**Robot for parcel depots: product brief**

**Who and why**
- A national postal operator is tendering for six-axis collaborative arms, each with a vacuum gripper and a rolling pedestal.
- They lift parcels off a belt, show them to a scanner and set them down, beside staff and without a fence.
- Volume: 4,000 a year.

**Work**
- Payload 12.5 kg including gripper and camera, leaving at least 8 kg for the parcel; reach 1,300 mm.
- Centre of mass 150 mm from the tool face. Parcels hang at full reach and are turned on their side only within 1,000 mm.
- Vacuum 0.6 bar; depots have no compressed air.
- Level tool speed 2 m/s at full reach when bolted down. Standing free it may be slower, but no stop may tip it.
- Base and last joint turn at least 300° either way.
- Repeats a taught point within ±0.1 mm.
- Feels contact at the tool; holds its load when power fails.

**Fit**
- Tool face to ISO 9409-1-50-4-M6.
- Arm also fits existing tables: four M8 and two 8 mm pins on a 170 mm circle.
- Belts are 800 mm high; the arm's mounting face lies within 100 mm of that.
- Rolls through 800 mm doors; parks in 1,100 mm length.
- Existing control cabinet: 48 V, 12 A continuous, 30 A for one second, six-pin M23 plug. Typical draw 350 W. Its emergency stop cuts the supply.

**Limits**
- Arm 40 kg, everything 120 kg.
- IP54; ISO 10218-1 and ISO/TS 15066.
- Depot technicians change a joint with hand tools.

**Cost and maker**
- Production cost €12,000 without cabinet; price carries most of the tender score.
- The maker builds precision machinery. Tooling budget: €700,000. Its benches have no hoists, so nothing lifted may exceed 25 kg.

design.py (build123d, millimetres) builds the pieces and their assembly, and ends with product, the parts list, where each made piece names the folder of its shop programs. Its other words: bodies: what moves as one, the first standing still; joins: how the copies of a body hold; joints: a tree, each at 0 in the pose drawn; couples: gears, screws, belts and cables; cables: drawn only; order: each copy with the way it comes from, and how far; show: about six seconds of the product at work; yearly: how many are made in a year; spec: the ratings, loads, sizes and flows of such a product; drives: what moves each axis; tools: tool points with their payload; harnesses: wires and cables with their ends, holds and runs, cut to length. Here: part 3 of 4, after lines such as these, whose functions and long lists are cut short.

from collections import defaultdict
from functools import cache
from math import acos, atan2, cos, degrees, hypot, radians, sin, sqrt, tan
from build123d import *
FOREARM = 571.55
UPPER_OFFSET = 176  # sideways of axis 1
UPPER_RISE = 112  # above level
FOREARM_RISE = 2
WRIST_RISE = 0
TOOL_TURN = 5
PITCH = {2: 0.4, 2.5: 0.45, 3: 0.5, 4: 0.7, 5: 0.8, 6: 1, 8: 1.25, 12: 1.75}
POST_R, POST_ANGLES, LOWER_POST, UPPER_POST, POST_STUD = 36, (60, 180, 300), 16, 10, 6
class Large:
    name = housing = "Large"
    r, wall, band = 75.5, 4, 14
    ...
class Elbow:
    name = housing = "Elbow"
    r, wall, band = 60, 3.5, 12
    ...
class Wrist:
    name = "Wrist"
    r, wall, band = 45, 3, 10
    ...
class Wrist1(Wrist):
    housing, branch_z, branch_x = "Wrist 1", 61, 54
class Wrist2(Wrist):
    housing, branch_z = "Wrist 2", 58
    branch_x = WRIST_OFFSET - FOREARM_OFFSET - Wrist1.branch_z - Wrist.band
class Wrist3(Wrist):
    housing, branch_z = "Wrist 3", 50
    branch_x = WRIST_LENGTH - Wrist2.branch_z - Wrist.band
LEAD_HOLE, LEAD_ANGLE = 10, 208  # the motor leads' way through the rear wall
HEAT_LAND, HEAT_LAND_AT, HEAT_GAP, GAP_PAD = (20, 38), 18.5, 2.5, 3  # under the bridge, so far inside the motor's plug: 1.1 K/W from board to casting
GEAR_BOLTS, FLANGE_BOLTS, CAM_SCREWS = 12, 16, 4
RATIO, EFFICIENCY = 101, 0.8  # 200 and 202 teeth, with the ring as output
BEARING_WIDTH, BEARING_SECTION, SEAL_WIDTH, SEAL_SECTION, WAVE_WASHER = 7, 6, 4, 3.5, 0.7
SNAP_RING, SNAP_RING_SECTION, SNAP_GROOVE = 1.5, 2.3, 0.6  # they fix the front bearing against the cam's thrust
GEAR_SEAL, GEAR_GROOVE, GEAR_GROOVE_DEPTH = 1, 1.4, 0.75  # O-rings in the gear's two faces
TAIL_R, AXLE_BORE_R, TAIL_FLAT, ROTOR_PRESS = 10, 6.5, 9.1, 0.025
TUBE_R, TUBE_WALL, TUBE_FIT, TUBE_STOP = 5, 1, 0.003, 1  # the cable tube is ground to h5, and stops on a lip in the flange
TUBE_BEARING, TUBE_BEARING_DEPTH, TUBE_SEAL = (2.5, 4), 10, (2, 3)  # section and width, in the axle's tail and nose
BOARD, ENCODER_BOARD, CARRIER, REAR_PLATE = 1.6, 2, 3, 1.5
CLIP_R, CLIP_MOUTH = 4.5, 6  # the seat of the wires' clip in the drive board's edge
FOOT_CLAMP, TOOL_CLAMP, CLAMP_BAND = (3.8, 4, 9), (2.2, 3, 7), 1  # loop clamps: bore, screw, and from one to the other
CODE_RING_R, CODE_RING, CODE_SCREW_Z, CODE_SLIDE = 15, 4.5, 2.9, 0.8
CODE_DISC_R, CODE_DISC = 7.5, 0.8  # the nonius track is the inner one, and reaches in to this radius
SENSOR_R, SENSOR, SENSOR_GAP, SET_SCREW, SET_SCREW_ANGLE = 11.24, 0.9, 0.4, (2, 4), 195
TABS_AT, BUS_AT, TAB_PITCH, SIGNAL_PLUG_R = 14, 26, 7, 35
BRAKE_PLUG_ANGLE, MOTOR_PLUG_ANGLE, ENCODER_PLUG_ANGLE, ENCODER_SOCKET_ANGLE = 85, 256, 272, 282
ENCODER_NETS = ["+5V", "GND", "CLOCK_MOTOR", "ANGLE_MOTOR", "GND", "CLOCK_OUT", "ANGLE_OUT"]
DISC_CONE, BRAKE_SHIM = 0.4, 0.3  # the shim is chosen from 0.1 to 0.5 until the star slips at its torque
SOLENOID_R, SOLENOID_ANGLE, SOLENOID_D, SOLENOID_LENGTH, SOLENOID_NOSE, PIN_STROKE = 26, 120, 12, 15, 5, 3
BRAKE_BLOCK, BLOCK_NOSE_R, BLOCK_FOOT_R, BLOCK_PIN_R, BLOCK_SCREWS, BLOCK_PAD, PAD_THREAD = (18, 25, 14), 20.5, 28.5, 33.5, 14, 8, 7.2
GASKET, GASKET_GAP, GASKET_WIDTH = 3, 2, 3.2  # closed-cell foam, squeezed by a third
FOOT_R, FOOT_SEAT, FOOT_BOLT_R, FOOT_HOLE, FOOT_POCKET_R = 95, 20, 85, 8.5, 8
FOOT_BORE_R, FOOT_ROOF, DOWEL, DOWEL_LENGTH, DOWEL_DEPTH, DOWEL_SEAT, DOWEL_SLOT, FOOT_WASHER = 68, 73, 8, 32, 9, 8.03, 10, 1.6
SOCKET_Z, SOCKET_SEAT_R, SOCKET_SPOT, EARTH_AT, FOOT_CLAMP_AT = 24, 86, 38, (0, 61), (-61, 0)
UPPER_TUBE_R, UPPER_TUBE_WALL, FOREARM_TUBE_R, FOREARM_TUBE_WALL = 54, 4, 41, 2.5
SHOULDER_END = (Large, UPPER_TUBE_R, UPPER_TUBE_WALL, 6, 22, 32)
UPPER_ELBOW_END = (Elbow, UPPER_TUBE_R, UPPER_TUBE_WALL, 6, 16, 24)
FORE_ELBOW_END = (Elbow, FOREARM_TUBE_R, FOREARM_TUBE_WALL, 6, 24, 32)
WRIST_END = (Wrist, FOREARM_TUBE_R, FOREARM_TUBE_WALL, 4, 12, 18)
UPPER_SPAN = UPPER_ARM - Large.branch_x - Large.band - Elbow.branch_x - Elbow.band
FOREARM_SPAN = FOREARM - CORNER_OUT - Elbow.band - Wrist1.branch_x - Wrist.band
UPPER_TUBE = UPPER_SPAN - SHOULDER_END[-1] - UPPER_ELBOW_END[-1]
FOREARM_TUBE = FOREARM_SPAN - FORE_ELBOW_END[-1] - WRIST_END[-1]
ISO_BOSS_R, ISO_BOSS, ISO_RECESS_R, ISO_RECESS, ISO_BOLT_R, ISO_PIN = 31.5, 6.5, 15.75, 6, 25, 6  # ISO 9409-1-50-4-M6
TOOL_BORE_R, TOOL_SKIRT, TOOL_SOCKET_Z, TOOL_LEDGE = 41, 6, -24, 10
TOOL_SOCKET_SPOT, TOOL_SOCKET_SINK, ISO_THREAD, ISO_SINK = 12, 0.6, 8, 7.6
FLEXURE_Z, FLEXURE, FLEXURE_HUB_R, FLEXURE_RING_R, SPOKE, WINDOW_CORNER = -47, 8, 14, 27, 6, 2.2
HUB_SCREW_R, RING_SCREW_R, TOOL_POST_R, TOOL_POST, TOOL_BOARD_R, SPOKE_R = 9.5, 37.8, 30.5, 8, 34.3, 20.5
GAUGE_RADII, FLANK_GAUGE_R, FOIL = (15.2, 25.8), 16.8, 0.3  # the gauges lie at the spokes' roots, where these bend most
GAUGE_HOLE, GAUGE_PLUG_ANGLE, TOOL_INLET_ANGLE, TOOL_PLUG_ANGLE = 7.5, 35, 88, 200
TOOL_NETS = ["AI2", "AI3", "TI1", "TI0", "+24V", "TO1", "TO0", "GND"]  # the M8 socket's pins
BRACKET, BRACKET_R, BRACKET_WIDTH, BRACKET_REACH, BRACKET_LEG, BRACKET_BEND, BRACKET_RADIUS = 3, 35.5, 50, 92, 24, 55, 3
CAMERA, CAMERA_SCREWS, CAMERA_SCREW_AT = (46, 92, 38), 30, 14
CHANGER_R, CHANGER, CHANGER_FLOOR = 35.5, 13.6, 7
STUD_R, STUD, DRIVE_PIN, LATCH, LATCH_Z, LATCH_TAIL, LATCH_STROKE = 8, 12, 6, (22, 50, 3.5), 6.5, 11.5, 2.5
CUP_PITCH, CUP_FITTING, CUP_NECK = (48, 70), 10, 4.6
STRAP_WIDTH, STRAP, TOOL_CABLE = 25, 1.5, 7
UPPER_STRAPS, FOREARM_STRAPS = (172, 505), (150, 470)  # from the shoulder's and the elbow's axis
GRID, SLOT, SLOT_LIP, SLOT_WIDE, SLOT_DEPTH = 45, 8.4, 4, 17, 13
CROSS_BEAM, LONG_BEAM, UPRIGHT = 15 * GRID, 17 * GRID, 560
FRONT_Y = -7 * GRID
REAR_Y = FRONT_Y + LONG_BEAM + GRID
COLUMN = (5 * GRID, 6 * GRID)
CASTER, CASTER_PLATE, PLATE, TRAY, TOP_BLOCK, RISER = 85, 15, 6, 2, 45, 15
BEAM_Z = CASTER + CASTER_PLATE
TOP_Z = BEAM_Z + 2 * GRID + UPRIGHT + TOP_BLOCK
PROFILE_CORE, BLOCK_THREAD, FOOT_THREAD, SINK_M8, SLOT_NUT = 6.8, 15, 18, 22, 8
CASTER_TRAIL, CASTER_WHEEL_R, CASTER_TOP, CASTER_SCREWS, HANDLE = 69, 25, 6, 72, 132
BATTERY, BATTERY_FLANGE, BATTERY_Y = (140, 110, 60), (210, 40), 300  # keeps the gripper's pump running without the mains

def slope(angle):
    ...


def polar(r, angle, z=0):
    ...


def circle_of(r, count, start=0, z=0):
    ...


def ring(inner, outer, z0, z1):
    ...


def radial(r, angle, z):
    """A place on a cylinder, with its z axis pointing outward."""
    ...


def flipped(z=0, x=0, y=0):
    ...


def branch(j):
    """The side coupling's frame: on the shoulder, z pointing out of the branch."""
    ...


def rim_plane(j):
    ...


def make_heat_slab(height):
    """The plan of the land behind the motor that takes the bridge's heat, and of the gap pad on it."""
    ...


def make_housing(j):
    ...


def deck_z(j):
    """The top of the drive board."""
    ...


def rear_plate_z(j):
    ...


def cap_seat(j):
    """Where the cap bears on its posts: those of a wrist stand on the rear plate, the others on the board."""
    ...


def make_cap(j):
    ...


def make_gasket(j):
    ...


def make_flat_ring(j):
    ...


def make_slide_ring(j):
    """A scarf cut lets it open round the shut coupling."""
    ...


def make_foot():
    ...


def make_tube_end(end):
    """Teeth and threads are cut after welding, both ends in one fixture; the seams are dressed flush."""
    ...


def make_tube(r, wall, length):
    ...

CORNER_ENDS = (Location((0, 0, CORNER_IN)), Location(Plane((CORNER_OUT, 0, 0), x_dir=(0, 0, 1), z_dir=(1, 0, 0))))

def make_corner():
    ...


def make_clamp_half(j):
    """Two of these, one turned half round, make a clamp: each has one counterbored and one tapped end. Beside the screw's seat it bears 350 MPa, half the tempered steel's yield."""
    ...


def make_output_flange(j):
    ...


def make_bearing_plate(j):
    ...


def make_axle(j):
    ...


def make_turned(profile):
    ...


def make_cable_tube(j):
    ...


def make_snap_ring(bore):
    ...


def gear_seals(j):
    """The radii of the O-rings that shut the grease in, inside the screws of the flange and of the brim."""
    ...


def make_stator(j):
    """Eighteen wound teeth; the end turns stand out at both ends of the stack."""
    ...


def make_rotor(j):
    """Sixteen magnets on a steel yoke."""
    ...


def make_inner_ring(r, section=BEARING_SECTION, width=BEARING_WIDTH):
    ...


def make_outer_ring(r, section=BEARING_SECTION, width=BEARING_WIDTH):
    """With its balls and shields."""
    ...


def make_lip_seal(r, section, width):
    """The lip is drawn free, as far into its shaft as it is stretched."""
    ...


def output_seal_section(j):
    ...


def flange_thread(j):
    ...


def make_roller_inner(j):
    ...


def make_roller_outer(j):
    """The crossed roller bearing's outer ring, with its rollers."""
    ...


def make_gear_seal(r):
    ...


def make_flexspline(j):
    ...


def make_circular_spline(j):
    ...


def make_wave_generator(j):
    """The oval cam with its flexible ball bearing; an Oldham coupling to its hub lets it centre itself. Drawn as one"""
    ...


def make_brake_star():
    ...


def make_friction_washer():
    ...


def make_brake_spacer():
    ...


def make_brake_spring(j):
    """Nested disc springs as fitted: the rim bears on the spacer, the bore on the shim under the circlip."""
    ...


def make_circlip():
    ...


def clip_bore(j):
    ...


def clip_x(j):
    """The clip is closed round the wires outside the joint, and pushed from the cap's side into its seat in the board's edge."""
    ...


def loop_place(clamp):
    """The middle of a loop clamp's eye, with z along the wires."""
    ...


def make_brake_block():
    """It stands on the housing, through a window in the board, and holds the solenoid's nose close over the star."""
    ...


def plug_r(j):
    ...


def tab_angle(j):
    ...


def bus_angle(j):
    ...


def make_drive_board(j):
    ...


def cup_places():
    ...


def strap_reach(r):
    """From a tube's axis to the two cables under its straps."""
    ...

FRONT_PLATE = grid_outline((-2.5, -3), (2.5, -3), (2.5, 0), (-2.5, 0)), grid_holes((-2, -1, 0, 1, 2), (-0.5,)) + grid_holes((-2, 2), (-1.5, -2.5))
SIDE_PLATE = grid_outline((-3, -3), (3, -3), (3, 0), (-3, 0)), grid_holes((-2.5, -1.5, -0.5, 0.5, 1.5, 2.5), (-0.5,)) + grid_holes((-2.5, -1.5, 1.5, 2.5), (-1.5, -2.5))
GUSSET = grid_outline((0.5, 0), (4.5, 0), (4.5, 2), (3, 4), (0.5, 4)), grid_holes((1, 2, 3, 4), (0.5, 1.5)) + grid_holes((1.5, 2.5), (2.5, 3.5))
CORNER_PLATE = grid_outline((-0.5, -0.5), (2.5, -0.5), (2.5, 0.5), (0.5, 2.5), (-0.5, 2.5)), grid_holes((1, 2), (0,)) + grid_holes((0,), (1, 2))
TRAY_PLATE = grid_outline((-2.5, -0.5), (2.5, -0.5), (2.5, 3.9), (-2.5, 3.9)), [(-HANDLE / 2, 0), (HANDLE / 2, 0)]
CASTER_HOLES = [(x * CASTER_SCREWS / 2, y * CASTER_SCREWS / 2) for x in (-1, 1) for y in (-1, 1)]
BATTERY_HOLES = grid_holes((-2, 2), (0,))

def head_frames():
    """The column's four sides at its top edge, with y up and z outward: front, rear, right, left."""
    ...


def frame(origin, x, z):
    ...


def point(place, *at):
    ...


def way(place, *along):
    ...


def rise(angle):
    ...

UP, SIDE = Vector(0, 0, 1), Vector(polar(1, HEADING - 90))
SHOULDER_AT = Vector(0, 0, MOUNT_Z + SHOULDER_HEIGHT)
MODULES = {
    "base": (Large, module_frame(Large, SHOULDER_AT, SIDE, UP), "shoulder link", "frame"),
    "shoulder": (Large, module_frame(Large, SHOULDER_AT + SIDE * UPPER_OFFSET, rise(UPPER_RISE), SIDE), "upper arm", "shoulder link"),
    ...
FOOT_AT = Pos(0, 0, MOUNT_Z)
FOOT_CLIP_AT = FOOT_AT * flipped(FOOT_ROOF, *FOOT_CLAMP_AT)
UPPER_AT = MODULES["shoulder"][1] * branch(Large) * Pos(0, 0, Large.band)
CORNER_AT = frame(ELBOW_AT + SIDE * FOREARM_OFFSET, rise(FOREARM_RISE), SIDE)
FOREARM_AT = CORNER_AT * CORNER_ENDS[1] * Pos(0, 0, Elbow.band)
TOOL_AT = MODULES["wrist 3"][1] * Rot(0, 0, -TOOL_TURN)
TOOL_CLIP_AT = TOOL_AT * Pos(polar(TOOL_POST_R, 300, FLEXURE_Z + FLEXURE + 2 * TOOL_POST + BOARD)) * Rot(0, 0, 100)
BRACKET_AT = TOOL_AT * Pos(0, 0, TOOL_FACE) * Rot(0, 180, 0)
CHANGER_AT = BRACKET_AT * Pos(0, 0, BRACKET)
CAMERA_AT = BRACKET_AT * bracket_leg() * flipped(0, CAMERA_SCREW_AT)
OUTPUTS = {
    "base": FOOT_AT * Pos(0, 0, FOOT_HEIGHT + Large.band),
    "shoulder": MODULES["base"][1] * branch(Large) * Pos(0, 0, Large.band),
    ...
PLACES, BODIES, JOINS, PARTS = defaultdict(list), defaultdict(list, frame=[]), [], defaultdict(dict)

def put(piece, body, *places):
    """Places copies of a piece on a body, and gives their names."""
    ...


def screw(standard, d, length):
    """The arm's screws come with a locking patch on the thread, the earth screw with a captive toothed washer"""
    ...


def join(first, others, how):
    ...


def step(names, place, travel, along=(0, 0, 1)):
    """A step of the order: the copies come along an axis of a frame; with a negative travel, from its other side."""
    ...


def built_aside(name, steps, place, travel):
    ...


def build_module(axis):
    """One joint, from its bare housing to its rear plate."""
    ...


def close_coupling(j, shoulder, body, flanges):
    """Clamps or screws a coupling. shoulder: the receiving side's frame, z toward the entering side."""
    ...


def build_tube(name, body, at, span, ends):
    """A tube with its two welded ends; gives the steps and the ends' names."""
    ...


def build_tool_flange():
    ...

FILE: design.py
def build_pedestal():
    steps, beams = [], []

    def beam(piece, at, length, nuts, single=()):
        """A profile with its slot nuts slid in. A nut: the angle of its face, its slot on that face, its place along the beam."""
        def seat(angle, across, along):
            return at * Rot(0, 0, angle) * Pos(0, across) * radial((GRID if angle % 180 else GRID / 2) - SLOT_LIP, 0, along)
        name = put(piece, "frame", at)
        slid = put("Slot nut", "frame", *[seat(*n) for n in nuts]) + put("Single slot nut", "frame", *[seat(*n) for n in single])
        steps.extend(built_aside(name[0].lower(), [{"put": name}, step(slid, at, length)], Location(), 100))
        beams.append(name)

    def bolt(at, holes, length=18):
        steps.append(step(put(screw("ISO7380", 8, length), "frame", *[at * Pos(x, y, PLATE) for x, y in holes]), at, 30))

    def fasten(piece, at, holes, length=18):
        steps.append(step(put(piece, "frame", at), at, 30))
        bolt(at, holes, length)

    middle, caster_x, rail_x, half = BEAM_Z + GRID, CROSS_BEAM / 2 - GRID, (COLUMN[0] - GRID) / 2, GRID / 2
    centre = (FRONT_Y + REAR_Y) / 2
    under = [(270, 0, s * x) for s in (-1, 1) for x in (caster_x, rail_x + 1.5 * GRID)]
    for y in (FRONT_Y, REAR_Y):
        beam("Cross beam", frame((0, y, middle), (0, 1, 0), (1, 0, 0)), CROSS_BEAM, under, [(90, 0, s * HANDLE / 2) for s in (-1, 1) if y == FRONT_Y])
    for s in (-1, 1):
        nuts = [(270, 0, e * (LONG_BEAM / 2 - GRID)) for e in (-1, 1)] + [(90 + 90 * s, slot, y * GRID - centre) for slot in (-half, half) for y in (-3.5, -1.5, 1.5, 3.5)]
        beam("Long beam", frame((s * rail_x, centre, middle), (-1, 0, 0), (0, 1, 0)), LONG_BEAM, nuts, [(90, 0, BATTERY_Y - centre)])
        for y, inward in ((FRONT_Y, 1), (REAR_Y, -1)):
            fasten("Corner plate", frame((s * rail_x, y, BEAM_Z), (0, inward, 0) if s == inward else (s, 0, 0), (0, 0, -1)), CORNER_PLATE[1])
    for cross, y in zip(beams, (FRONT_Y, REAR_Y)):
        for s in (-1, 1):
            floor, end = Pos(s * caster_x, y), frame((s * CROSS_BEAM / 2, y, middle), (0, 1, 0), (s, 0, 0))
            caster = [name for piece in ("Caster frame", "Caster foot", "Caster dial") for name in put(piece, "frame", floor)]
            caster += put("Caster wheel", "frame", floor * Location((0, CASTER_TRAIL, CASTER_WHEEL_R + 3), (0, 90, 0)))
            cap = put("End cap", "frame", end)
            join(cap, cross, "press")
            steps += [step(put("Caster plate", "frame", floor * Pos(0, 0, CASTER)), floor, -30),
                      step(put(screw("ISO10642", 8, 25), "frame", *[floor * flipped(CASTER + SINK_M8 / 2 - 1.12 * 8, x) for x in (-half, half)]), floor, -30),
                      step(caster, floor, -30),
                      step(put(screw("ISO7380", 8, 20), "frame", *[floor * flipped(CASTER - CASTER_TOP, x, y) for x, y in CASTER_HOLES]), floor, -30),
                      step(cap, end, 30)]
    for s in (-1, 1):  # each upright is stood against its gusset and screwed to it at once
        flank = frame((s * COLUMN[0] / 2, 0, BEAM_Z), (0, s, 0), (s, 0, 0))
        for e in (-1, 1):
            holes = [(s * e * x, y) for x, y in GUSSET[1]]
            steps.append(step(put("Gusset", "frame", flank if s == e else flank * Location((0, 0, PLATE), (0, 180, 0))), flank, 30))
            bolt(flank, [(x, y) for x, y in holes if y < 2 * GRID])
            nuts = [(90 - 90 * s, slot, z * (UPRIGHT / 2 - GRID)) for slot in (-half, half) for z in (-1, 1)] + [(180 - 90 * e, 0, UPRIGHT / 2 - GRID)]
            beam("Upright", Pos(s * rail_x, e * (COLUMN[1] / 2 - GRID), middle + GRID + UPRIGHT / 2), UPRIGHT, nuts)
            bolt(flank, [(x, y) for x, y in holes if y > 2 * GRID])
    top, tray = Pos(0, 0, TOP_Z), Pos(0, FRONT_Y, middle + GRID)
    head = list(zip(head_frames(), 2 * [("Front plate", FRONT_PLATE)] + 2 * [("Side plate", SIDE_PLATE)]))
    for side, (piece, plate) in head:  # the four plates make a well for the top block
        fasten(piece, top * side, [(x, y) for x, y in plate[1] if y < -GRID])
    steps.append(step(put("Top block", "frame", top), top, 60))
    for side, (_, plate) in head:
        bolt(top * side, [(x, y) for x, y in plate[1] if y > -GRID])
    steps.append(step(put("Tray", "frame", tray), tray, 30))
    fasten("Handle", tray * Pos(0, 0, TRAY), TRAY_PLATE[1], 20)
    fasten("Pump battery", Pos(0, BATTERY_Y, middle + GRID), BATTERY_HOLES)
    dowels = put("Foot dowel", "frame", *[top * Pos(x, 0, -DOWEL_DEPTH) for x in (-FOOT_BOLT_R, FOOT_BOLT_R)])
    join(["Top block-1"], dowels, "press")
    return steps + [step(dowels, top, 30), step(put("Riser", "frame", top), top, 30)]

def build_arm():
    socket, earth = FOOT_AT * radial(SOCKET_SEAT_R, 90, SOCKET_Z), FOOT_AT * flipped(FOOT_ROOF, *EARTH_AT)
    foot = put("Foot", "frame", FOOT_AT)
    PARTS["foot"]["earth"] = put(screw("ISO7380", 4, 6), "frame", earth)
    clamp = [step(put("Foot cable clamp", "frame", FOOT_CLIP_AT), earth, 20), step(put(screw("ISO7380", 4, 8), "frame", FOOT_CLIP_AT * Pos(0, 0, 2 * CLAMP_BAND)), earth, 20)]
    steps = built_aside("foot", [{"put": foot}, step(put("Base socket", "frame", socket), socket, 40), *clamp, step(PARTS["foot"]["earth"], earth, 20)], FOOT_AT, 40)
    for piece, z in (("Foot washer", FOOT_SEAT), (screw("ISO4762", 8, 50), FOOT_SEAT + FOOT_WASHER)):
        steps.append(step(put(piece, "frame", *[FOOT_AT * Pos(p) for p in circle_of(FOOT_BOLT_R, 4, 45, z)]), FOOT_AT, 90))

    def on_output(axis, receiver):
        """Sets a joint down with its output on the piece before it."""
        j, at, _, body = MODULES[axis]
        steps.extend(built_aside(f"{axis} joint", build_module(axis), at, 40))
        steps.extend(close_coupling(j, OUTPUTS[axis] * Pos(0, 0, -j.band), body, receiver + PARTS[axis]["flange"]))

    def on_branch(axis, entering):
        """Sets a joint down with its side branch on the piece before it."""
        j, at, body, _ = MODULES[axis]
        steps.extend(built_aside(f"{axis} joint", build_module(axis), at * branch(j), -40))
        steps.extend(close_coupling(j, at * branch(j), body, entering + PARTS[axis]["housing"]))

    on_output("base", foot)
    on_output("shoulder", PARTS["base"]["housing"])
    tube, near, far = build_tube("Upper tube", "upper arm", UPPER_AT, UPPER_SPAN, (("Upper tube shoulder end", SHOULDER_END), ("Upper tube elbow end", UPPER_ELBOW_END)))
    steps += tube + close_coupling(Large, UPPER_AT * Pos(0, 0, -Large.band), "upper arm", near + PARTS["shoulder"]["housing"])
    on_branch("elbow", far)
    corner = put("Corner", "forearm", CORNER_AT)
    steps += [step(corner, CORNER_AT, -40), *close_coupling(Elbow, CORNER_AT * CORNER_ENDS[0], "forearm", corner + PARTS["elbow"]["flange"])]
    tube, near, far = build_tube("Forearm tube", "forearm", FOREARM_AT, FOREARM_SPAN, (("Forearm tube elbow end", FORE_ELBOW_END), ("Forearm tube wrist end", WRIST_END)))
    steps += tube + close_coupling(Elbow, CORNER_AT * CORNER_ENDS[1], "forearm", near + corner)
    on_branch("wrist 1", far)
    on_branch("wrist 2", PARTS["wrist 1"]["flange"])
    on_branch("wrist 3", PARTS["wrist 2"]["flange"])
    steps += built_aside("tool flange unit", build_tool_flange(), TOOL_AT, -40) + close_coupling(Wrist, TOOL_AT * Pos(0, 0, -Wrist.band), "tool flange", [])
    for axis, (j, at, body, _) in MODULES.items():
        steps += [step(PARTS[axis]["clip"], at, 60),
                  step(put(f"{j.name} gasket", body, at * Location(rim_plane(j)) * Pos(GASKET_GAP / 2 * slope(j.slant), 0, (GASKET_GAP - GASKET) / 2)), at, 70),
                  step(put(f"{j.name} cap", body, at), at, 70),
                  step(put("Sealing screw", body, *[at * Pos(polar(j.cap_post_r, a, cap_seat(j) + j.cap_wall)) for a in j.cap_angles]), at, 20)]
    return steps


# a strap's x axis points to the cables that it holds
UPPER_STRAPS_AT = [frame(SHOULDER_AT + SIDE * UPPER_OFFSET + rise(UPPER_RISE) * d, SIDE, rise(UPPER_RISE)) * Rot(0, 0, -50) for d in UPPER_STRAPS]
FOREARM_STRAPS_AT = [frame(CORNER_AT.position + rise(FOREARM_RISE) * d, rise(FOREARM_RISE + 90), rise(FOREARM_RISE)) * Rot(0, 0, a) for d, a in zip(FOREARM_STRAPS, (-20, -70))]
WRAPS_AT = [CHANGER_AT * frame(at, (-run[1], run[0], 0), run) for at, run in (((4, -62, -10), (-9, -4, -3)), ((-48, -91, -25), (-7, -6, -3)), ((-67, -107, -33), (-7, -6, -3)))]


def build_tooling():
    body, at = "tool flange", CHANGER_AT
    dowel, changer = put("Tool dowel", body, BRACKET_AT * Pos(ISO_BOLT_R, 0, -ISO_PIN)), put("Quick changer", body, at) + put("Changer latch", "latch", at)
    gripper = put("Gripper coupling", body, at) + put("Gripper lid", body, at) + put("Gripper body", body, at)
    fittings = put("Cup fitting", body, *[at * Pos(p) for p in cup_places()])
    cups = put("Suction cup", body, *[at * Pos(p) * Pos(0, 0, CUP_FITTING) for p in cup_places()])
    join(dowel, ["Tool plate-1"], "press")  # m6 in H7 is only a light drive fit; the changer's blind hole traps the pin
    JOINS.extend([cup, fitting, "snap"] for cup, fitting in zip(cups, fittings))
    camera = [{"put": put("Camera bracket", body, BRACKET_AT)}, step(put("Camera", body, CAMERA_AT), CAMERA_AT, 30),
              step(put(screw("ISO7380", 4, 8), body, *[CAMERA_AT * flipped(-BRACKET, 0, s * CAMERA_SCREWS / 2) for s in (-1, 1)]), CAMERA_AT, -12)]
    straps = put("Upper arm strap", "upper arm", *UPPER_STRAPS_AT) + put("Forearm strap", "forearm", *FOREARM_STRAPS_AT)
    join(["Upper tube-1"], straps[:2], "tie")  # closed by hook and loop
    join(["Forearm tube-1"], straps[2:], "tie")
    return [step(dowel, at, 20), *built_aside("camera", camera, at, 30), step(changer, at, 30),
            step(put(screw("ISO4762", 6, 16), body, *[at * Pos(p) for p in circle_of(ISO_BOLT_R, 4, 45, CHANGER_FLOOR)]), at, 30),
            {"group": "gripper", "steps": [{"put": gripper}, step(fittings, at, 20), step(cups, at, 20)]},
            step(["@gripper"], at, 30) | {"aside": {changer[1]: way(at, 0, -LATCH_STROKE, 0)}},
            {"put": straps + put("Cable wrap", body, *WRAPS_AT), "in_place": "wound"}]


ORDER = build_pedestal() + build_arm() + build_tooling()


# ================================================================ wiring
# Rail: +48 V from the control box, through the base socket and from board to board. The box's electronic breaker passes 12 A without end and 30 A for a second,
# and so guards the AWG16 (15.6 A) as far as the elbow. Shoulder and elbow lifting the rated load at full speed take 27 A; the controller plans each move within the rail.
# Where the wire gets thinner, a slow fuse on top of the board feeds the next joint: 6.3 A for AWG20, 3.5 A for AWG22 and AWG24.
# Swapped power leads trip the breaker or that fuse, through the next board's suppressor diode.
# Each drive board makes +12 V, +5 V (encoders) and +3.3 V (logic); the tool board, behind 1 A, makes +24 V 0.6 A for the tool socket, +5 V and +3.3 V.
# Stop: each board's +12 V, and with it gates and brake coil, lives only while the rail is between 41 and 55 V, whatever its processors do.
# The box's stop circuit cuts the rail and lays its 1.5 ohm dump resistor across the arm, which at 41 V takes 1120 W, more than the 860 W that a sinking arm returns.
# With the cable off, a sinking arm lifts the rail to 55 V in about 1 ms, short of the suppressors' 57 V. The motors' back EMF, 38 V at most, cannot keep the rail alive.
# Two processors, each with its own encoder, check each other: one switches gates and coil, the other their supply, +12V_SAFE.
# On each drive board: J1 and J2 power and RS-485 through the hollow shaft, J3 and J4 the same through the side branch, J5 the motor on three half bridges,
# J6 both encoders, J7 the brake's solenoid. On the tool board: J1 the arm, J2 the tool socket, J3 to J5 the strain gauges.
COLOURS = ["white", "brown", "green", "yellow", "grey", "pink", "blue", "red"]
MOTOR_LEADS = {"Large": (12, 3, 102), "Elbow": (14, 2.6, 88), "Wrist": (20, 1.5, 70)}  # gauge, pitch, length
OVER_LEADS = {"Large": (81, 91), "Elbow": (66, 76), "Wrist": (49, 66)}  # power, bus
NOTCH_LEADS = {"Large": (50, 52), "Elbow": (50, 52), "Wrist": (44, 52)}
BRAKE_LEADS, ENCODER_LEADS, GAUGE_LEADS, SOCKET_LEADS = 28, 27, 36, 20


def deck(axis):
    j, at, _, _ = MODULES[axis]
    return at * Pos(0, 0, deck_z(j))


def plug(axis, ref, **more):
    return {"board": PARTS[axis]["board"][0], "ref": ref, **more}


def leads(copy, place, pitch, by="lead"):
    """Wires that leave a unit along a place's z axis."""
    return {"on": copy, "by": by, "at": point(place, 0, 0, 0), "out": way(place, 0, 0, 1), "row": way(place, 0, 1, 0), "pitch": pitch}


def held_by(copy, place):
    return {"by": copy[0], "at": point(place, 0, 0, 0), "along": way(place, 0, 0, 1)}


def jumper(name, after, first, second, through, nets, size, colours, amps):
    """A harness of one run, wired pin to pin."""
    return {"name": name, "after": after, "ends": {"a": first, "b": second}, "runs": [["a", *through, "b"]],
            "wires": [[net, f"a.{k}", f"b.{k}", f"{size} {colour}", amps] for k, (net, colour) in enumerate(zip(nets, colours), 1)]}


def peak_torque(j):
    return int(j.motor_torque * RATIO * EFFICIENCY)


def module_harnesses(axis):
    j, got, top, name = MODULES[axis][0], PARTS[axis], deck(axis), axis.capitalize()
    (gauge, pitch, length), crown = MOTOR_LEADS[j.name], 37 if j.teeth else 27
    winding = MODULES[axis][1] * Rot(0, 0, LEAD_ANGLE) * Pos(min(j.lead_r, j.stator_r - 3), 0, j.stator_z + j.stack + j.end_turn)
    arch = [(j.lead_r + 3, LEAD_ANGLE, 0), (j.lead_r + 5, LEAD_ANGLE + 3, crown - 9), (j.lead_r + 4, 235, crown), (plug_r(j) - 1, MOTOR_PLUG_ANGLE - 3, crown - 4)]
    coil = top * Pos(polar(SOLENOID_R, SOLENOID_ANGLE)) * radial(SOLENOID_D / 2, 50, BRAKE_BLOCK[2] - BOARD + 8)
    return [jumper(f"{name} motor", got["board"][0], leads(got["stator"][0], winding, pitch), plug(axis, "J5", fitted_in_place=True, **({"by": "MR60"} if j.teeth else {})),
                   [length, *[point(top, *polar(*p)) for p in arch]], "UVW", f"AWG{gauge} PTFE", ("yellow", "blue", "orange"), round(j.amps * j.rated / peak_torque(j), 1)),
            jumper(f"{name} brake", f"@{axis} carrier set", leads(got["solenoid"][0], coil, 1.2), plug(axis, "J7"),
                   [BRAKE_LEADS, point(top, *polar(SIGNAL_PLUG_R - 2, BRAKE_PLUG_ANGLE + 4, 20))], ("+12V_SAFE", "COIL"), "AWG26 PTFE", ("red", "blue"), 0.17),
            jumper(f"{name} encoders", f"@{axis} carrier set", {"board": got["encoder"][0], "ref": "J1"}, plug(axis, "J6"),
                   [ENCODER_LEADS, point(top, *polar(SIGNAL_PLUG_R - 1, ENCODER_PLUG_ANGLE + 5, 18))], ENCODER_NETS, "AWG30 PTFE", ["red", "black", *COLOURS], 0.12)]


def chain_link(name, after, gauge, amps, first, second, trunk, plus="+48V_OUT>+48V"):
    """One link of the chain from board to board: two power leads and the twisted bus pair, all of fine-stranded PTFE wire.
    Where a joint turns them they lie loose, so that each twists by itself and none draws tight on another. first, second: ends, holds, runs and the four pins."""
    kinds = [f"AWG{gauge} flex PTFE {colour}" for colour in ("red", "black")] + [f"AWG28 flex PTFE twisted pair {colour}" for colour in ("white", "brown")]
    wires = zip((plus, "GND", "BUS_A", "BUS_B"), first[3], second[3], kinds, (amps, amps, 0.05, 0.05))
    return {"name": name, "after": after, "ends": first[0] | second[0], "holds": first[1] | second[1], "runs": [*first[2], trunk, *second[2]], "wires": [list(w) for w in wires]}


def split_end(hold, place, axis, refs, power_way, bus_way):
    """Two receptacles and the bus plug, put on once their joint is there. Their housings are clipped on after the wires are threaded."""
    power, bus, when = f"{hold}_power", f"{hold}_bus", {"after": f"@{axis} joint"}
    keyed = {"keyed": "each reaches its own side of the board"}
    return ({power: plug(axis, refs[0], by="spade 4.8", **when), bus: plug(axis, refs[1], **keyed, **when)}, {hold: when | place},
            [[hold, *power_way, power], {"via": [hold, *bus_way, bus], "cover": "twisted"}], [f"{end}.{k}" for end in (power, bus) for k in (1, 2)])


def over_the_plate(axis):
    """From the grommet, which grips the wires as they leave the hollow shaft, down to the board."""
    j, top = MODULES[axis][0], deck(axis)
    z = rear_plate_z(j) + REAR_PLATE / 2 - deck_z(j)
    ways = [[length, *[point(top, *polar(r, a, z + up)) for r, up in ((7, 7.5), (plug_r(j) / 2, 8), (plug_r(j) - 3, -3))]] for a, length in zip((tab_angle(j), bus_angle(j)), OVER_LEADS[j.name])]
    return split_end("grommet", held_by(PARTS[axis]["grommet"], top * Pos(0, 0, z)), axis, ("J1", "J2"), *ways)


def up_the_notch(axis, hold="clip"):
    """From the clip in the board's edge, over and down onto the board."""
    j, top, clip = MODULES[axis][0], deck(axis), PARTS[axis]["clip"]
    ways = [[length, point(top, clip_x(j) - 1, y, high - 5), point(top, *polar(plug_r(j) + out, -0.55 * a, high))]
            for a, y, out, high, length in zip((tab_angle(j), bus_angle(j)), (-1, -3), (0, -3), (27 if j.teeth else 24, 18), NOTCH_LEADS[j.name])]
    return split_end(hold, held_by(clip, top * Pos(clip_x(j), 0, -BOARD / 2)) | {"after": clip[0]}, axis, ("J3", "J4"), *ways)


def down_the_shaft(axis):
    j, at, _, _ = MODULES[axis]
    return [point(at, 0, 0, z) for z in (j.board_z, j.ledge, j.web)]


def slack_loop(axis):
    """The spare length that takes the twist, laid round the side branch toward the clip."""
    j, at, _, _ = MODULES[axis]
    r = 0.6 * j.mouth_r
    return [point(at, *p) for p in ((j.branch_x - 2, 0.6 * r, j.branch_z), (j.branch_x - 8, r, j.branch_z - 0.5 * r), (j.branch_x - 9, 0.3 * r, j.branch_z - 0.7 * r), (clip_x(j) + 3, 0, j.board_z - (30 if j.teeth else 19)))]


def arm_harnesses():
    socket, earth, stud = FOOT_AT * radial(SOCKET_SEAT_R, 90, SOCKET_Z) * flipped(FOOT_BORE_R - SOCKET_SEAT_R), FOOT_AT * Pos(*EARTH_AT, FOOT_ROOF), PARTS["foot"]["earth"][0]
    ring_end = {"on": stud, "by": "ring M4", "at": point(earth, 0, 0, 0), "out": [0.6, -0.8, 0], "row": [0, 0, -1]}
    inlet = ({"socket": leads("Base socket-1", socket * Pos(-3, 0), 3.2, "solder")}, {"clip": held_by(["Foot cable clamp-1"], FOOT_CLIP_AT * loop_place(FOOT_CLAMP))},
             [["clip", 118, point(FOOT_AT, -44, 26, 56), point(FOOT_AT, -14, 36, 26), "socket"]], [f"socket.{k}" for k in (1, 2, 3, 4)])
    tool = ({"tool": {"board": "Tool board-1", "ref": "J1"}}, {"clip": held_by(["Tool cable clamp-1"], TOOL_CLIP_AT * loop_place(TOOL_CLAMP)) | {"after": "@tool flange unit"}},
            [["clip", 48, point(TOOL_AT, 2, -10, -22), "tool"]], [f"tool.{k}" for k in (1, 2, 3, 4)])
    # each link hangs out of the joint before it, and the next pieces are threaded onto it
    return [jumper("Earth", stud, leads("Base socket-1", socket * Pos(4, 0), 3, "solder"), ring_end, [100, point(FOOT_AT, 20, 32, 50)], ["PE"], "AWG16 silicone", ["green-yellow"], 0),
            chain_link("Inlet", stud, 16, 12, inlet, over_the_plate("base"),
                       ["grommet", 330, *down_the_shaft("base"), *[point(FOOT_AT, *p) for p in ((12, -8, 50), (-6, -42, 36), (-42, -30, 60))], "clip"], "+48V"),
            chain_link("Base to shoulder", "@base joint", 16, 10, up_the_notch("base"), over_the_plate("shoulder"), ["grommet", 350, *down_the_shaft("shoulder"), *slack_loop("base"), "clip"], "+48V"),
            chain_link("Upper arm", "@shoulder joint", 16, 7, up_the_notch("shoulder", "first"), up_the_notch("elbow"),
                       {"via": ["first", 562, point(UPPER_AT, 0, 0, UPPER_SPAN / 2), "clip"], "cover": "twisted"}, "+48V"),
            chain_link("Forearm", "@elbow joint", 20, 4, over_the_plate("elbow"), up_the_notch("wrist 1"),
                       ["grommet", 750, *down_the_shaft("elbow"), point(CORNER_AT, 18, 0, 18), point(FOREARM_AT, 0, 0, FOREARM_SPAN / 2), "clip"]),
            *[chain_link(f"{a.capitalize()} to {b}", f"@{a} joint", 22, amps, over_the_plate(a), up_the_notch(b), ["grommet", length, *down_the_shaft(a), *slack_loop(b), "clip"])
              for a, b, amps, length in (("wrist 1", "wrist 2", 2.8, 228), ("wrist 2", "wrist 3", 1.6, 265))],
            chain_link("Wrist 3 to tool", "@wrist 3 joint", 24, 0.5, over_the_plate("wrist 3"), tool,
                       ["grommet", 205, *down_the_shaft("wrist 3"), *[point(TOOL_AT, *p) for p in ((-6, 8, -11), (2, 23, -12), (21, 15, -12), (26, -4, -14))], "clip"], "+48V_OUT>+48V_IN")]


def tool_harnesses():
    back, board = TOOL_AT * Pos(0, 0, FLEXURE_Z + FLEXURE), "Tool board-1"
    socket = TOOL_AT * radial(Wrist.r - TOOL_SOCKET_SINK, 180, TOOL_SOCKET_Z) * flipped(-4.5)
    gauges = [jumper(f"Gauge {k + 1}", board, leads(f"Strain gauge-{k + 1}", back * Rot(0, 0, a) * Pos(SPOKE_R, 0, FOIL), 0.9), {"board": board, "ref": f"J{k + 3}", "keyed": "each reaches only its own socket"},
                     [GAUGE_LEADS, point(back, *polar(SPOKE_R, a + 2, 16)), point(back, *polar(SPOKE_R, a + GAUGE_PLUG_ANGLE / 2, 22))], ("+3V3", f"S{2 * k}", f"S{2 * k + 1}", "GND"), "AWG32 PTFE", ("red", "green", "white", "black"), 0.01)
              for k, a in enumerate((0, 120, 240))]
    return gauges + [jumper("Tool socket", "Tool socket-1", leads("Tool socket-1", socket, 0.8), {"board": board, "ref": "J2", "fitted_in_place": True}, [SOCKET_LEADS], TOOL_NETS, "AWG28 PTFE", COLOURS, 0.6)]


HARNESSES = [harness for axis in MODULES for harness in module_harnesses(axis)] + tool_harnesses() + arm_harnesses()


# y and z of the lines' ways behind the column
BATTERY_FRONT, BATTERY_BACK = [(BATTERY_Y + s * BATTERY[1] / 2, BEAM_Z + 2 * GRID + BATTERY[2] / 2) for s in (-1, 1)]
TO_FLOOR = ((150, 250), (152, 100), (180, 30), (240, 6), (300, 4), (380, 4))
TO_BATTERY = ((150, 280), (168, 238), (210, 220), BATTERY_FRONT)
BATTERY_SUPPLY = (BATTERY_BACK, (390, 220), (418, 208), (430, 180), (430, 54), (445, 19), (480, 4), (500, 4))


def outside_line(side, start, down):
    def through(body, place, *at):
        return [body, point(place, *at)]

    def under(body, strap, r):
        return [through(body, strap, strap_reach(r), across, z) for z in (14, -14)]

    across = side * TOOL_CABLE / 2
    points = [*[through("tool flange", *p) for p in start], *[through("tool flange", wrap, 0, across, z) for wrap in WRAPS_AT for z in (-10, 10)],
              through("forearm", CORNER_AT, FOREARM, -35 + across, -70),
              *under("forearm", FOREARM_STRAPS_AT[1], FOREARM_TUBE_R), through("forearm", CORNER_AT, sum(FOREARM_STRAPS) / 2, 34 + 0.7 * across, -34 + 0.7 * across),
              *under("forearm", FOREARM_STRAPS_AT[0], FOREARM_TUBE_R),
              *[through("forearm", CORNER_AT, x, y + abs(across), z + across) for x, y, z in ((65, 62, 0), (-5, 58, 25))],
              *[through("upper arm", CORNER_AT, x, y + across, z) for x, y, z in ((-56, 38, 65), (-72, 10, 130), (-45, -55, 180))],
              *under("upper arm", UPPER_STRAPS_AT[1], UPPER_TUBE_R), *under("upper arm", UPPER_STRAPS_AT[0], UPPER_TUBE_R),
              through("shoulder link", FOOT_AT, across - 70, 225, 170), through("frame", FOOT_AT, across - 20, 165, -40), through("frame", FOOT_AT, across - 20, 150, -200),
              *[through("frame", Location(), across - 20, y, z) for y, z in down]]
    return line_through(points)


def line_through(points):
    stops = [Vector(p) for _, p in points]
    ways = [list((after - before).normalized()) for before, after in zip(stops[:1] + stops, stops[1:] + stops[-1:])]
    return {"d": TOOL_CABLE, "finish": "black rubber", "through": [[*p, along] for p, along in zip(points, ways)]}


CABLES = [outside_line(1, [(CAMERA_AT, -12, 32, 0), (CHANGER_AT, 55, -46, 0)], TO_FLOOR),
          outside_line(-1, [(CHANGER_AT, *polar(CHANGER_R, -45, 7)), (CHANGER_AT, 27, -42, 4)], TO_BATTERY),
          line_through([["frame", [-20 - TOOL_CABLE / 2, y, z]] for y, z in BATTERY_SUPPLY])]


# ================================================================ bill of materials
GREY, BLUE, BRIGHT, NAVY = "#7b7c7e paint", "#93c3e4 plastic", "aluminium", "#16263c paint"
# by size: catalogue masses in grams
MASSES = {
    "Large": dict(stator=850, rotor=560, bearing=("6808", 34), gear=(240, 1130, 640, 440, 400), seal=5),
    "Elbow": dict(stator=440, rotor=240, bearing=("6806", 26), gear=(100, 520, 310, 190, 190), seal=4),
    "Wrist": dict(stator=230, rotor=70, bearing=("6805", 22), gear=(50, 240, 130, 70, 80), seal=3),
}


def made(name, material, finish, **more):
    return {name: {"folder": name.lower().replace(" ", "_"), "material": material, "finish": finish, **more}}


def bought(name, sold_as, material, finish, grams, **more):
    return {name: {"bought": sold_as, "material": material, "finish": finish, "grams": grams, **more}}


def thread(place, d, start, end, male=False, pitch=None):
    """A thread along a place's z axis."""
    return {"male": male, "d": d, "pitch": pitch or PITCH[d], "from": point(place, 0, 0, start), "to": point(place, 0, 0, end)}


def module_pieces(j):
    size, mass, bore = j.name, MASSES[j.name], 2 * j.axle_r
    motor = f"frameless servo motor {2 * j.stator_r:g} x {j.stack}, 48 V, {j.motor_torque} Nm at {j.amps} A"
    gear = f"strain wave reducer SHG-{j.gear_size}-100 with crossed roller bearing and Oldham hub"
    number, grams = mass["bearing"]
    bearing = f"ball bearing {number}-2Z, {bore:g} x {bore + 2 * BEARING_SECTION:g} x {BEARING_WIDTH}"
    tapped = [thread(Pos(p), j.bolt, 0, flange_thread(j)) for p in circle_of(j.flange_bolt_r, FLANGE_BOLTS, 0, j.roller_z)]
    flex, outer, inner, spline, cam = mass["gear"]
    discs = "disc spring {} x 20.4 x {}, free height {}".format(*j.disc) + f", {j.discs} nested" * (j.discs > 1)
    rings = {}
    for where, r in zip(("flange", "brim"), gear_seals(j)):
        rings |= bought(f"{size} {where} O-ring", f"O-ring {2 * r - GEAR_SEAL:g} x {GEAR_SEAL}", "rubber NBR", "black rubber", round(0.006 * r, 1))
    for where, d in (("shaft", bore), ("bore", bore + 2 * BEARING_SECTION)):
        rings |= bought(f"{size} {where} snap ring", f"snap ring {d:g} x {SNAP_RING}, for a {where}", "spring steel", "blackened steel", round(0.08 * d, 1))
    return (rings | made(f"{size} cap", "PC-ABS", BLUE) | made(f"{size} gasket", "foam", "black rubber") | made(f"{size} flat ring", "rubber NBR", "black rubber")
            | made(f"{size} slide ring", "PTFE", "white plastic", flexible=True) | (made(f"{size} clamp half", "alloy steel 42CrMo4", "zinc steel") if j.teeth else {})
            | made(f"{size} output flange", "aluminium 7075-T6", BRIGHT) | made(f"{size} bearing plate", "aluminium 6061-T6", BRIGHT)
            | made(f"{size} motor axle", "alloy steel 42CrMo4", "steel") | made(f"{size} cable tube", "stainless steel 304", "stainless steel")
            | made(f"{size} drive board", "FR4", "green") | bought(f"{size} grommet", f"split rubber grommet {2 * j.grip_r:g} x 12 x 1.5", "rubber EPDM", "black rubber", 0.7)
            | bought(f"{size} brake spring", discs, "spring steel", "blackened steel", round(6 * j.discs * j.disc[1]))
            | bought(f"{size} motor stator", motor, "electrical steel M270-35A", "copper", mass["stator"]) | bought(f"{size} motor rotor", motor, "steel", "steel", mass["rotor"])
            | bought(f"{size} front bearing inner ring", bearing, "bearing steel 100Cr6", "steel", round(0.4 * grams))
            | bought(f"{size} front bearing outer ring", bearing, "bearing steel 100Cr6", "steel", round(0.6 * grams))
            | bought(f"{size} axle seal", f"shaft seal {bore:g} x {bore + 2 * SEAL_SECTION:g} x {SEAL_WIDTH}", "rubber NBR", "black rubber", mass["seal"])
            | bought(f"{size} output seal", gear, "rubber NBR", "black rubber", 2 * mass["seal"]) | bought(f"{size} flexspline", gear, "steel", "steel", flex)
            | bought(f"{size} crossed roller outer ring", gear, "bearing steel 100Cr6", "steel", outer)
            | bought(f"{size} crossed roller inner ring", gear, "bearing steel 100Cr6", "steel", inner, threads=tapped)
            | bought(f"{size} circular spline", gear, "ductile iron", "blackened steel", spline) | bought(f"{size} wave generator", gear, "steel", "steel", cam))


def other_pieces():
    pieces = {}
    for name in [f"{j.housing} housing" for j in (Large, Elbow, Wrist1, Wrist2, Wrist3)] + ["Corner"]:
        pieces |= made(name, "aluminium A356", GREY)  # heat treated to T6 before machining
    for name in ("Foot", "Upper tube shoulder end", "Upper tube elbow end", "Forearm tube elbow end", "Forearm tube wrist end", "Tool body", "Tool plate"):
        pieces |= made(name, "aluminium 6061-T6", BRIGHT)
    for name in ("Cross beam", "Long beam", "Upright"):
        pieces |= made(name, "aluminium 6063-T6", NAVY)
    for name in ("Front plate", "Side plate", "Gusset", "Corner plate", "Caster plate", "Top block", "Riser"):
        pieces |= made(name, "mild steel S235", NAVY)
    for name in ("Encoder carrier", "Rear plate", "Camera bracket"):
        pieces |= made(name, "aluminium 5052-H32", BRIGHT)
    for length in {LOWER_POST, UPPER_POST, TOOL_POST, Large.cap_post, Elbow.cap_post, Wrist.cap_post}:
        threads = [thread(Location(), 3, 0, -POST_STUD, male=True), thread(Location(), 3, length, length - POST_STUD)]
        pieces |= bought(f"Post M3x{length}", f"hexagon standoff M3 x {length}, male-female", "brass", "nickel", round(0.22 * length, 1), threads=threads)
    for j in (Large, Wrist):
        pieces |= bought(f"{j.name} cable clip", f"split rubber grommet {clip_bore(j)} x {2 * CLIP_R:g} x {BOARD}", "rubber EPDM", "black rubber", 0.4)
    for name, (bore, d, _) in (("Foot", FOOT_CLAMP), ("Tool", TOOL_CLAMP)):
        pieces |= bought(f"{name} cable clamp", f"nylon P-clip {bore} for M{d}", "PA6", "black plastic", 0.4)
    solenoid, gripper, caster = "locking solenoid 12 V 2 W with flatted nose and hardened 4 mm pin, sprung out", "electric vacuum gripper VGP20, 24 V", "levelling caster, wheel 50, for four M8"
    code, changer = "absolute magnetic nonius encoder ring, 32 and 31 pole pairs, 30 across, on a steel hub", "tool quick changer with spring latch, ISO 9409-1-50-4-M6"
    ports = [thread(Pos(p), 9.7, 0, -8, pitch=0.907) for p in cup_places()]
    return (pieces | made("Upper tube", "aluminium 6063-T6", BRIGHT) | made("Forearm tube", "aluminium 6063-T6", BRIGHT) | made("Sensor flexure", "aluminium 7075-T6", BRIGHT)
            | made("Brake star", "stainless steel 420", "stainless steel") | made("Brake spacer", "stainless steel 420", "stainless steel")  # bare and free of oil
            | bought("Friction washer", "dry clutch facing 40 x 20.2 x 0.8, resin-bonded aramid, friction 0.35 to 0.45", "phenolic", "#5a4632 plastic", 1.3)
            | bought("Brake shim", "shim ring 20 x 28 x 0.3 (DIN 988)", "spring steel", "steel", 0.7)
            | bought("Gap pad", "insulating thermal gap pad 38 x 20 x 3, 3 W/mK, ultra soft, adhesive on one face", "silicone", "#8d93a8 plastic", 7)
            | made("Brake block", "alloy steel 42CrMo4", "blackened steel") | made("Tray", "mild steel S235", "black paint")
            | made("Encoder board", "FR4", "green") | made("Tool board", "FR4", "green")
            | bought("Rear bearing inner ring", "ball bearing 6804-2Z, 20 x 32 x 7", "bearing steel 100Cr6", "steel", 7)
            | bought("Rear bearing outer ring", "ball bearing 6804-2Z, 20 x 32 x 7", "bearing steel 100Cr6", "steel", 11)
            | bought("Wave washer", "bearing preload wave washer 28.4 x 31.2, free height 2", "spring steel", "steel", 1, flexible=True)
            | bought("Tube bearing inner ring", "ball bearing 6700-2Z, 10 x 15 x 4", "bearing steel 100Cr6", "steel", 0.7)
            | bought("Tube bearing outer ring", "ball bearing 6700-2Z, 10 x 15 x 4", "bearing steel 100Cr6", "steel", 1.2)
            | bought("Tube seal", "shaft seal 10 x 14 x 3", "rubber NBR", "black rubber", 0.5)
            | bought("Sealing screw", "button head screw M3 x 6 with captive O-ring", "stainless steel 304", "stainless steel", 0.5, threads=[thread(Location(), 3, 0, -6, male=True)])
            | bought("Foot washer", "washer 8.4 x 15 x 1.6 (ISO 7092)", "steel", "zinc steel", 1.5)
            | bought("Circlip", "circlip 20 x 1.2 (DIN 471)", "spring steel", "blackened steel", 1.3)
            | bought("Brake solenoid", solenoid, "steel", "zinc steel", 8) | bought("Brake pin", solenoid, "steel", "steel", 2)
            | bought("Motor encoder ring", f"{code}, bore 20, coded disc's bore {2 * CODE_DISC_R:g}", "stainless steel 430", "steel", 13, threads=[thread(radial(0, 0, CODE_SCREW_Z), SET_SCREW[0], TAIL_R, CODE_RING_R)])
            | bought("Output encoder ring", f"{code}, bore 10", "stainless steel 430", "steel", 21, threads=[thread(radial(0, 0, CODE_SCREW_Z), SET_SCREW[0], TUBE_R, CODE_RING_R)])
            | bought("Strain gauge", "silicon strain gauges on foil, two half bridges of 1000 ohms, with leads", "polyimide", "#b8701e plastic", 0.1)
            | bought("Tool plate seal", "O-ring 79 x 1.5", "rubber NBR", "black rubber", 0.6)
            | bought("Tool socket", "M8 panel socket, 8 pins, with leads", "brass", "nickel", 6, threads=[thread(Location(), 8, 0, -4.5, male=True, pitch=1)])
            | bought("Tool socket cap", "push-on sealing cap for M8 sockets", "rubber EPDM", "dark grey plastic", 0.4)
            | bought("Base socket", "M23 panel socket, 6 pins, 28 A", "zinc", "nickel", 70, threads=[thread(Location(), 20, 0, -18, male=True, pitch=1.5)])
            | {"Tool dowel": {"bought": "ISO2338 6x14"}, "Foot dowel": {"bought": "ISO2338 8x32"}, "Dowel 4x10": {"bought": "ISO2338 4x10"}, "Dowel 3x10": {"bought": "ISO2338 3x10"}}
            | bought("Camera", "wrist depth camera, USB 3", "aluminium", BRIGHT, 260, threads=[thread(Pos(0, s * CAMERA_SCREWS / 2), 4, 0, 8) for s in (-1, 1)])
            | bought("Quick changer", changer, "aluminium", "dark grey paint", 120) | bought("Changer latch", changer, "stainless steel 420", "stainless steel", 24)
            | bought("Gripper coupling", gripper, "aluminium", BRIGHT, 120) | bought("Gripper lid", gripper, "PA6", "black plastic", 230) | bought("Gripper body", gripper, "aluminium", BRIGHT, 2000, threads=ports)
            | bought("Cup fitting", "suction cup fitting G1/8", "aluminium", "nickel", 7, threads=[thread(Location(), 9.7, 0, -6, male=True, pitch=0.907)])
            | bought("Suction cup", "bellows suction cup 40", "silicone", "#e6e8dc plastic", 5)
            | bought("Upper arm strap", "hook-and-loop cable strap 25 x 450", "fabric", "black fabric", 10, flexible=True)
            | bought("Forearm strap", "hook-and-loop cable strap 25 x 360", "fabric", "black fabric", 8, flexible=True)
            | bought("Cable wrap", "hook-and-loop cable strap 25 x 200", "fabric", "black fabric", 4, flexible=True)
            | bought("Slot nut", "double slot nut M8, pitch 45, with spring ball", "steel", "zinc steel", 47, threads=[thread(Pos(s * GRID / 2, 0), 8, 0, -SLOT_NUT) for s in (-1, 1)])
            | bought("Single slot nut", "slot nut M8", "steel", "zinc steel", 13, threads=[thread(Location(), 8, 0, -SLOT_NUT)])
            | bought("End cap", "profile end cap 45 x 90", "PA6", "black plastic", 14) | bought("Handle", "bridge handle 132", "PA6-GF30", "black plastic", 100)
            | bought("Pump battery", "backup battery 24 V, 80 Wh, with charger, IP65", "PA6", "black plastic", 1450)
            | bought("Caster frame", caster, "aluminium", "#ece8dc paint", 620)
            | bought("Caster foot", caster, "steel", "black rubber", 200) | bought("Caster dial", caster, "PA6", "#b5371c plastic", 30) | bought("Caster wheel", caster, "PA6", "black plastic", 60))


# ================================================================ axes and drives
# each axis: its direction, its angle as drawn from the controller's zero, its limit each way, degrees a second
# there are no hard stops; the controller's limits must keep the arm clear of its tool and pedestal
AXES = {
    "base": (UP, -130, 360, 120),
    "shoulder": (SIDE, UPPER_RISE - 180, 360, 120),
    "elbow": (SIDE, FOREARM_RISE - UPPER_RISE, 168, 180),  # the module turns 360 each way, but at 168 the first wrist reaches the shoulder's housing
    "wrist 1": (SIDE, WRIST_RISE - FOREARM_RISE - 90, 360, 180),
    "wrist 2": (rise(WRIST_RISE), 90, 360, 180),
    "wrist 3": (-rise(WRIST_RISE + 90), TOOL_TURN, 360, 180),
}
JOINTS, ROTORS, BRAKES, COUPLES, DRIVES = [], [], [], [], []

for axis, (direction, drawn, limit, speed) in AXES.items():
    size, at, case, output = MODULES[axis]
    got, carried = PARTS[axis], axis in ("base", "shoulder")  # these two stand on their outputs
    hinge = {"type": "hinge", "at": point(at, 0, 0, size.branch_z), "axis": list(direction)}
    JOINTS.append({"name": axis, "on": output if carried else case, "moves": case if carried else output, **hinge, "range": [-limit - drawn, limit - drawn]})
    ROTORS.append({"name": f"{axis} rotor", "on": case, "moves": f"{axis} rotor", **hinge})
    # when the pin drops into it, the star slips between its friction washers until the rotor stands: at 5.1, 2.6 and 0.67 Nm by size, or 520, 260 and 68 Nm at the joint,
    # each within an eighth: 1.4 times the rated load's moment at the least, and under four fifths of what the gear bears for a moment
    BRAKES.append({"name": f"{axis} brake slip", "on": f"{axis} rotor", "moves": f"{axis} brake star", **hinge, "holds_by": got["friction washer"] + got["brake star"]})
    # the coil holds the pin in, as drawn; without power the solenoid's own spring pushes it out
    BRAKES.append({"name": f"{axis} brake", "type": "slide", "on": case, "moves": f"{axis} brake pin", "at": point(at, *polar(SOLENOID_R, SOLENOID_ANGLE, size.board_z + BRAKE_BLOCK[2])),
                   "axis": way(at, 0, 0, -1), "range": [0, PIN_STROKE], "holds_by": got["solenoid"] + got["pin"]})
    COUPLES.append({"follows": f"{axis} rotor", "drive": axis, "ratio": -RATIO if carried else RATIO, "between": got["cam"] + got["spline"], "unit": True})
    DRIVES.append({"joint": axis, "by": got["stator"] + got["rotor"], "rated": size.rated, "peak": peak_torque(size), "speed": speed, "brake": True})
RELEASE = {"name": "tool release", "type": "slide", "on": "tool flange", "moves": "latch", "at": point(CHANGER_AT, 0, CHANGER_R, LATCH_Z), "axis": way(CHANGER_AT, 0, -1, 0),
           "range": [0, LATCH_STROKE], "holds_by": ["Quick changer-1", "Changer latch-1"]}


def copies(name, piece):
    return [place * piece for place in PLACES[name]]


if __name__ == "__main__":
    assembly = Compound(children=[
        *copies("Large housing", make_housing(Large)),  # Large housing
        *copies("Elbow housing", make_housing(Elbow)),  # Elbow housing
        *copies("Wrist 1 housing", make_housing(Wrist1)),  # Wrist 1 housing
        *copies("Wrist 2 housing", make_housing(Wrist2)),  # Wrist 2 housing
        *copies("Wrist 3 housing", make_housing(Wrist3)),  # Wrist 3 housing
        *copies("Large cap", make_cap(Large)),  # Large cap
        *copies("Large gasket", make_gasket(Large)),  # Large gasket
        *copies("Large flat ring", make_flat_ring(Large)),  # Large flat ring
        *copies("Large slide ring", make_slide_ring(Large)),  # Large slide ring
        *copies("Large clamp half", make_clamp_half(Large)),  # Large clamp half
        *copies("Large output flange", make_output_flange(Large)),  # Large output flange
        *copies("Large bearing plate", make_bearing_plate(Large)),  # Large bearing plate
        *copies("Large motor axle", make_axle(Large)),  # Large motor axle
        *copies("Large cable tube", make_cable_tube(Large)),  # Large cable tube
        *copies("Large drive board", make_drive_board(Large)),  # Large drive board
        *copies("Large motor stator", make_stator(Large)),  # Large motor stator
        *copies("Large motor rotor", make_rotor(Large)),  # Large motor rotor
        *copies("Large front bearing inner ring", make_inner_ring(Large.axle_r)),  # Large front bearing inner ring
        *copies("Large front bearing outer ring", make_outer_ring(Large.axle_r)),  # Large front bearing outer ring
        *copies("Large axle seal", make_lip_seal(Large.axle_r, SEAL_SECTION, SEAL_WIDTH)),  # Large axle seal
        *copies("Large output seal", make_lip_seal(Large.spline_r, output_seal_section(Large), SEAL_WIDTH)),  # Large output seal
        *copies("Large flexspline", make_flexspline(Large)),  # Large flexspline
        *copies("Large circular spline", make_circular_spline(Large)),  # Large circular spline
        *copies("Large wave generator", make_wave_generator(Large)),  # Large wave generator
        *copies("Large crossed roller inner ring", make_roller_inner(Large)),  # Large crossed roller inner ring
        *copies("Large crossed roller outer ring", make_roller_outer(Large)),  # Large crossed roller outer ring
        *copies("Elbow cap", make_cap(Elbow)),  # Elbow cap
        *copies("Elbow gasket", make_gasket(Elbow)),  # Elbow gasket
        *copies("Elbow flat ring", make_flat_ring(Elbow)),  # Elbow flat ring
        *copies("Elbow slide ring", make_slide_ring(Elbow)),  # Elbow slide ring
        *copies("Elbow clamp half", make_clamp_half(Elbow)),  # Elbow clamp half
        *copies("Elbow output flange", make_output_flange(Elbow)),  # Elbow output flange
        *copies("Elbow bearing plate", make_bearing_plate(Elbow)),  # Elbow bearing plate
        *copies("Elbow motor axle", make_axle(Elbow)),  # Elbow motor axle
        *copies("Elbow cable tube", make_cable_tube(Elbow)),  # Elbow cable tube
        *copies("Elbow drive board", make_drive_board(Elbow)),  # Elbow drive board
        *copies("Elbow motor stator", make_stator(Elbow)),  # Elbow motor stator
        *copies("Elbow motor rotor", make_rotor(Elbow)),  # Elbow motor rotor
        *copies("Elbow front bearing inner ring", make_inner_ring(Elbow.axle_r)),  # Elbow front bearing inner ring
        *copies("Elbow front bearing outer ring", make_outer_ring(Elbow.axle_r)),  # Elbow front bearing outer ring
        *copies("Elbow axle seal", make_lip_seal(Elbow.axle_r, SEAL_SECTION, SEAL_WIDTH)),  # Elbow axle seal
        *copies("Elbow output seal", make_lip_seal(Elbow.spline_r, output_seal_section(Elbow), SEAL_WIDTH)),  # Elbow output seal
        *copies("Elbow flexspline", make_flexspline(Elbow)),  # Elbow flexspline
        *copies("Elbow circular spline", make_circular_spline(Elbow)),  # Elbow circular spline
        *copies("Elbow wave generator", make_wave_generator(Elbow)),  # Elbow wave generator
        *copies("Elbow crossed roller inner ring", make_roller_inner(Elbow)),  # Elbow crossed roller inner ring
        *copies("Elbow crossed roller outer ring", make_roller_outer(Elbow)),  # Elbow crossed roller outer ring
        *copies("Wrist cap", make_cap(Wrist)),  # Wrist cap
        *copies("Wrist gasket", make_gasket(Wrist)),  # Wrist gasket
        *copies("Wrist flat ring", make_flat_ring(Wrist)),  # Wrist flat ring
        *copies("Wrist slide ring", make_slide_ring(Wrist)),  # Wrist slide ring
        *copies("Wrist output flange", make_output_flange(Wrist)),  # Wrist output flange
        *copies("Wrist bearing plate", make_bearing_plate(Wrist)),  # Wrist bearing plate
        *copies("Wrist motor axle", make_axle(Wrist)),  # Wrist motor axle
        *copies("Wrist cable tube", make_cable_tube(Wrist)),  # Wrist cable tube
        *copies("Wrist drive board", make_drive_board(Wrist)),  # Wrist drive board
        *copies("Wrist motor stator", make_stator(Wrist)),  # Wrist motor stator
        *copies("Wrist motor rotor", make_rotor(Wrist)),  # Wrist motor rotor
        *copies("Wrist front bearing inner ring", make_inner_ring(Wrist.axle_r)),  # Wrist front bearing inner ring
        *copies("Wrist front bearing outer ring", make_outer_ring(Wrist.axle_r)),  # Wrist front bearing outer ring
        *copies("Wrist axle seal", make_lip_seal(Wrist.axle_r, SEAL_SECTION, SEAL_WIDTH)),  # Wrist axle seal
        *copies("Wrist output seal", make_lip_seal(Wrist.spline_r, output_seal_section(Wrist), SEAL_WIDTH)),  # Wrist output seal
        *copies("Wrist flexspline", make_flexspline(Wrist)),  # Wrist flexspline
        *copies("Wrist circular spline", make_circular_spline(Wrist)),  # Wrist circular spline
        *copies("Wrist wave generator", make_wave_generator(Wrist)),  # Wrist wave generator
        *copies("Wrist crossed roller inner ring", make_roller_inner(Wrist)),  # Wrist crossed roller inner ring
        *copies("Wrist crossed roller outer ring", make_roller_outer(Wrist)),  # Wrist crossed roller outer ring
        *copies("Foot", make_foot()),  # Foot
        *copies("Corner", make_corner()),  # Corner
        *copies("Upper tube", make_tube(UPPER_TUBE_R, UPPER_TUBE_WALL, UPPER_TUBE)),  # Upper tube
        *copies("Forearm tube", make_tube(FOREARM_TUBE_R, FOREARM_TUBE_WALL, FOREARM_TUBE)),  # Forearm tube
        *copies("Upper tube shoulder end", make_tube_end(SHOULDER_END)),  # Upper tube shoulder end
        *copies("Upper tube elbow end", make_tube_end(UPPER_ELBOW_END)),  # Upper tube elbow end
        *copies("Forearm tube elbow end", make_tube_end(FORE_ELBOW_END)),  # Forearm tube elbow end
        *copies("Forearm tube wrist end", make_tube_end(WRIST_END)),  # Forearm tube wrist end
        *copies("Rear bearing inner ring", make_inner_ring(TAIL_R)),  # Rear bearing inner ring
        *copies("Rear bearing outer ring", make_outer_ring(TAIL_R)),  # Rear bearing outer ring
        *copies("Wave washer", make_turned(ring(14.2, 15.6, 0, WAVE_WASHER))),  # Wave washer
        *copies("Circlip", make_circlip()),  # Circlip
        *copies("Brake spacer", make_brake_spacer()),  # Brake spacer
        *copies("Friction washer", make_friction_washer()),  # Friction washer
        *copies("Brake star", make_brake_star()),  # Brake star
        *copies("Large brake spring", make_brake_spring(Large)),  # Large brake spring
        *copies("Elbow brake spring", make_brake_spring(Elbow)),  # Elbow brake spring
        *copies("Wrist brake spring", make_brake_spring(Wrist)),  # Wrist brake spring
        *copies("Large shaft snap ring", make_snap_ring(Large.axle_r - SNAP_GROOVE)),  # Large shaft snap ring
        *copies("Large bore snap ring", make_snap_ring(Large.axle_r + BEARING_SECTION + SNAP_GROOVE - SNAP_RING_SECTION)),  # Large bore snap ring
        *copies("Large flange O-ring", make_gear_seal(gear_seals(Large)[0])),  # Large flange O-ring
        *copies("Large brim O-ring", make_gear_seal(gear_seals(Large)[1])),  # Large brim O-ring
        *copies("Elbow shaft snap ring", make_snap_ring(Elbow.axle_r - SNAP_GROOVE)),  # Elbow shaft snap ring
        *copies("Elbow bore snap ring", make_snap_ring(Elbow.axle_r + BEARING_SECTION + SNAP_GROOVE - SNAP_RING_SECTION)),  # Elbow bore snap ring
        *copies("Elbow flange O-ring", make_gear_seal(gear_seals(Elbow)[0])),  # Elbow flange O-ring
        *copies("Elbow brim O-ring", make_gear_seal(gear_seals(Elbow)[1])),  # Elbow brim O-ring
        *copies("Wrist shaft snap ring", make_snap_ring(Wrist.axle_r - SNAP_GROOVE)),  # Wrist shaft snap ring
        *copies("Wrist bore snap ring", make_snap_ring(Wrist.axle_r + BEARING_SECTION + SNAP_GROOVE - SNAP_RING_SECTION)),  # Wrist bore snap ring
        *copies("Wrist flange O-ring", make_gear_seal(gear_seals(Wrist)[0])),  # Wrist flange O-ring
        *copies("Wrist brim O-ring", make_gear_seal(gear_seals(Wrist)[1])),  # Wrist brim O-ring
        *copies("Brake block", make_brake_block()),  # Brake block
        *copies("Brake shim", make_turned(ring(TAIL_R + 0.05, TAIL_R + 4, 0, BRAKE_SHIM))),  # Brake shim
        *copies("Gap pad", make_heat_slab(GAP_PAD)),  # Gap pad
        *copies("Tube bearing inner ring", make_inner_ring(TUBE_R, *TUBE_BEARING)),  # Tube bearing inner ring
        *copies("Tube bearing outer ring", make_outer_ring(TUBE_R, *TUBE_BEARING)),  # Tube bearing outer ring
        *copies("Tube seal", make_lip_seal(TUBE_R, *TUBE_SEAL)),  # Tube seal
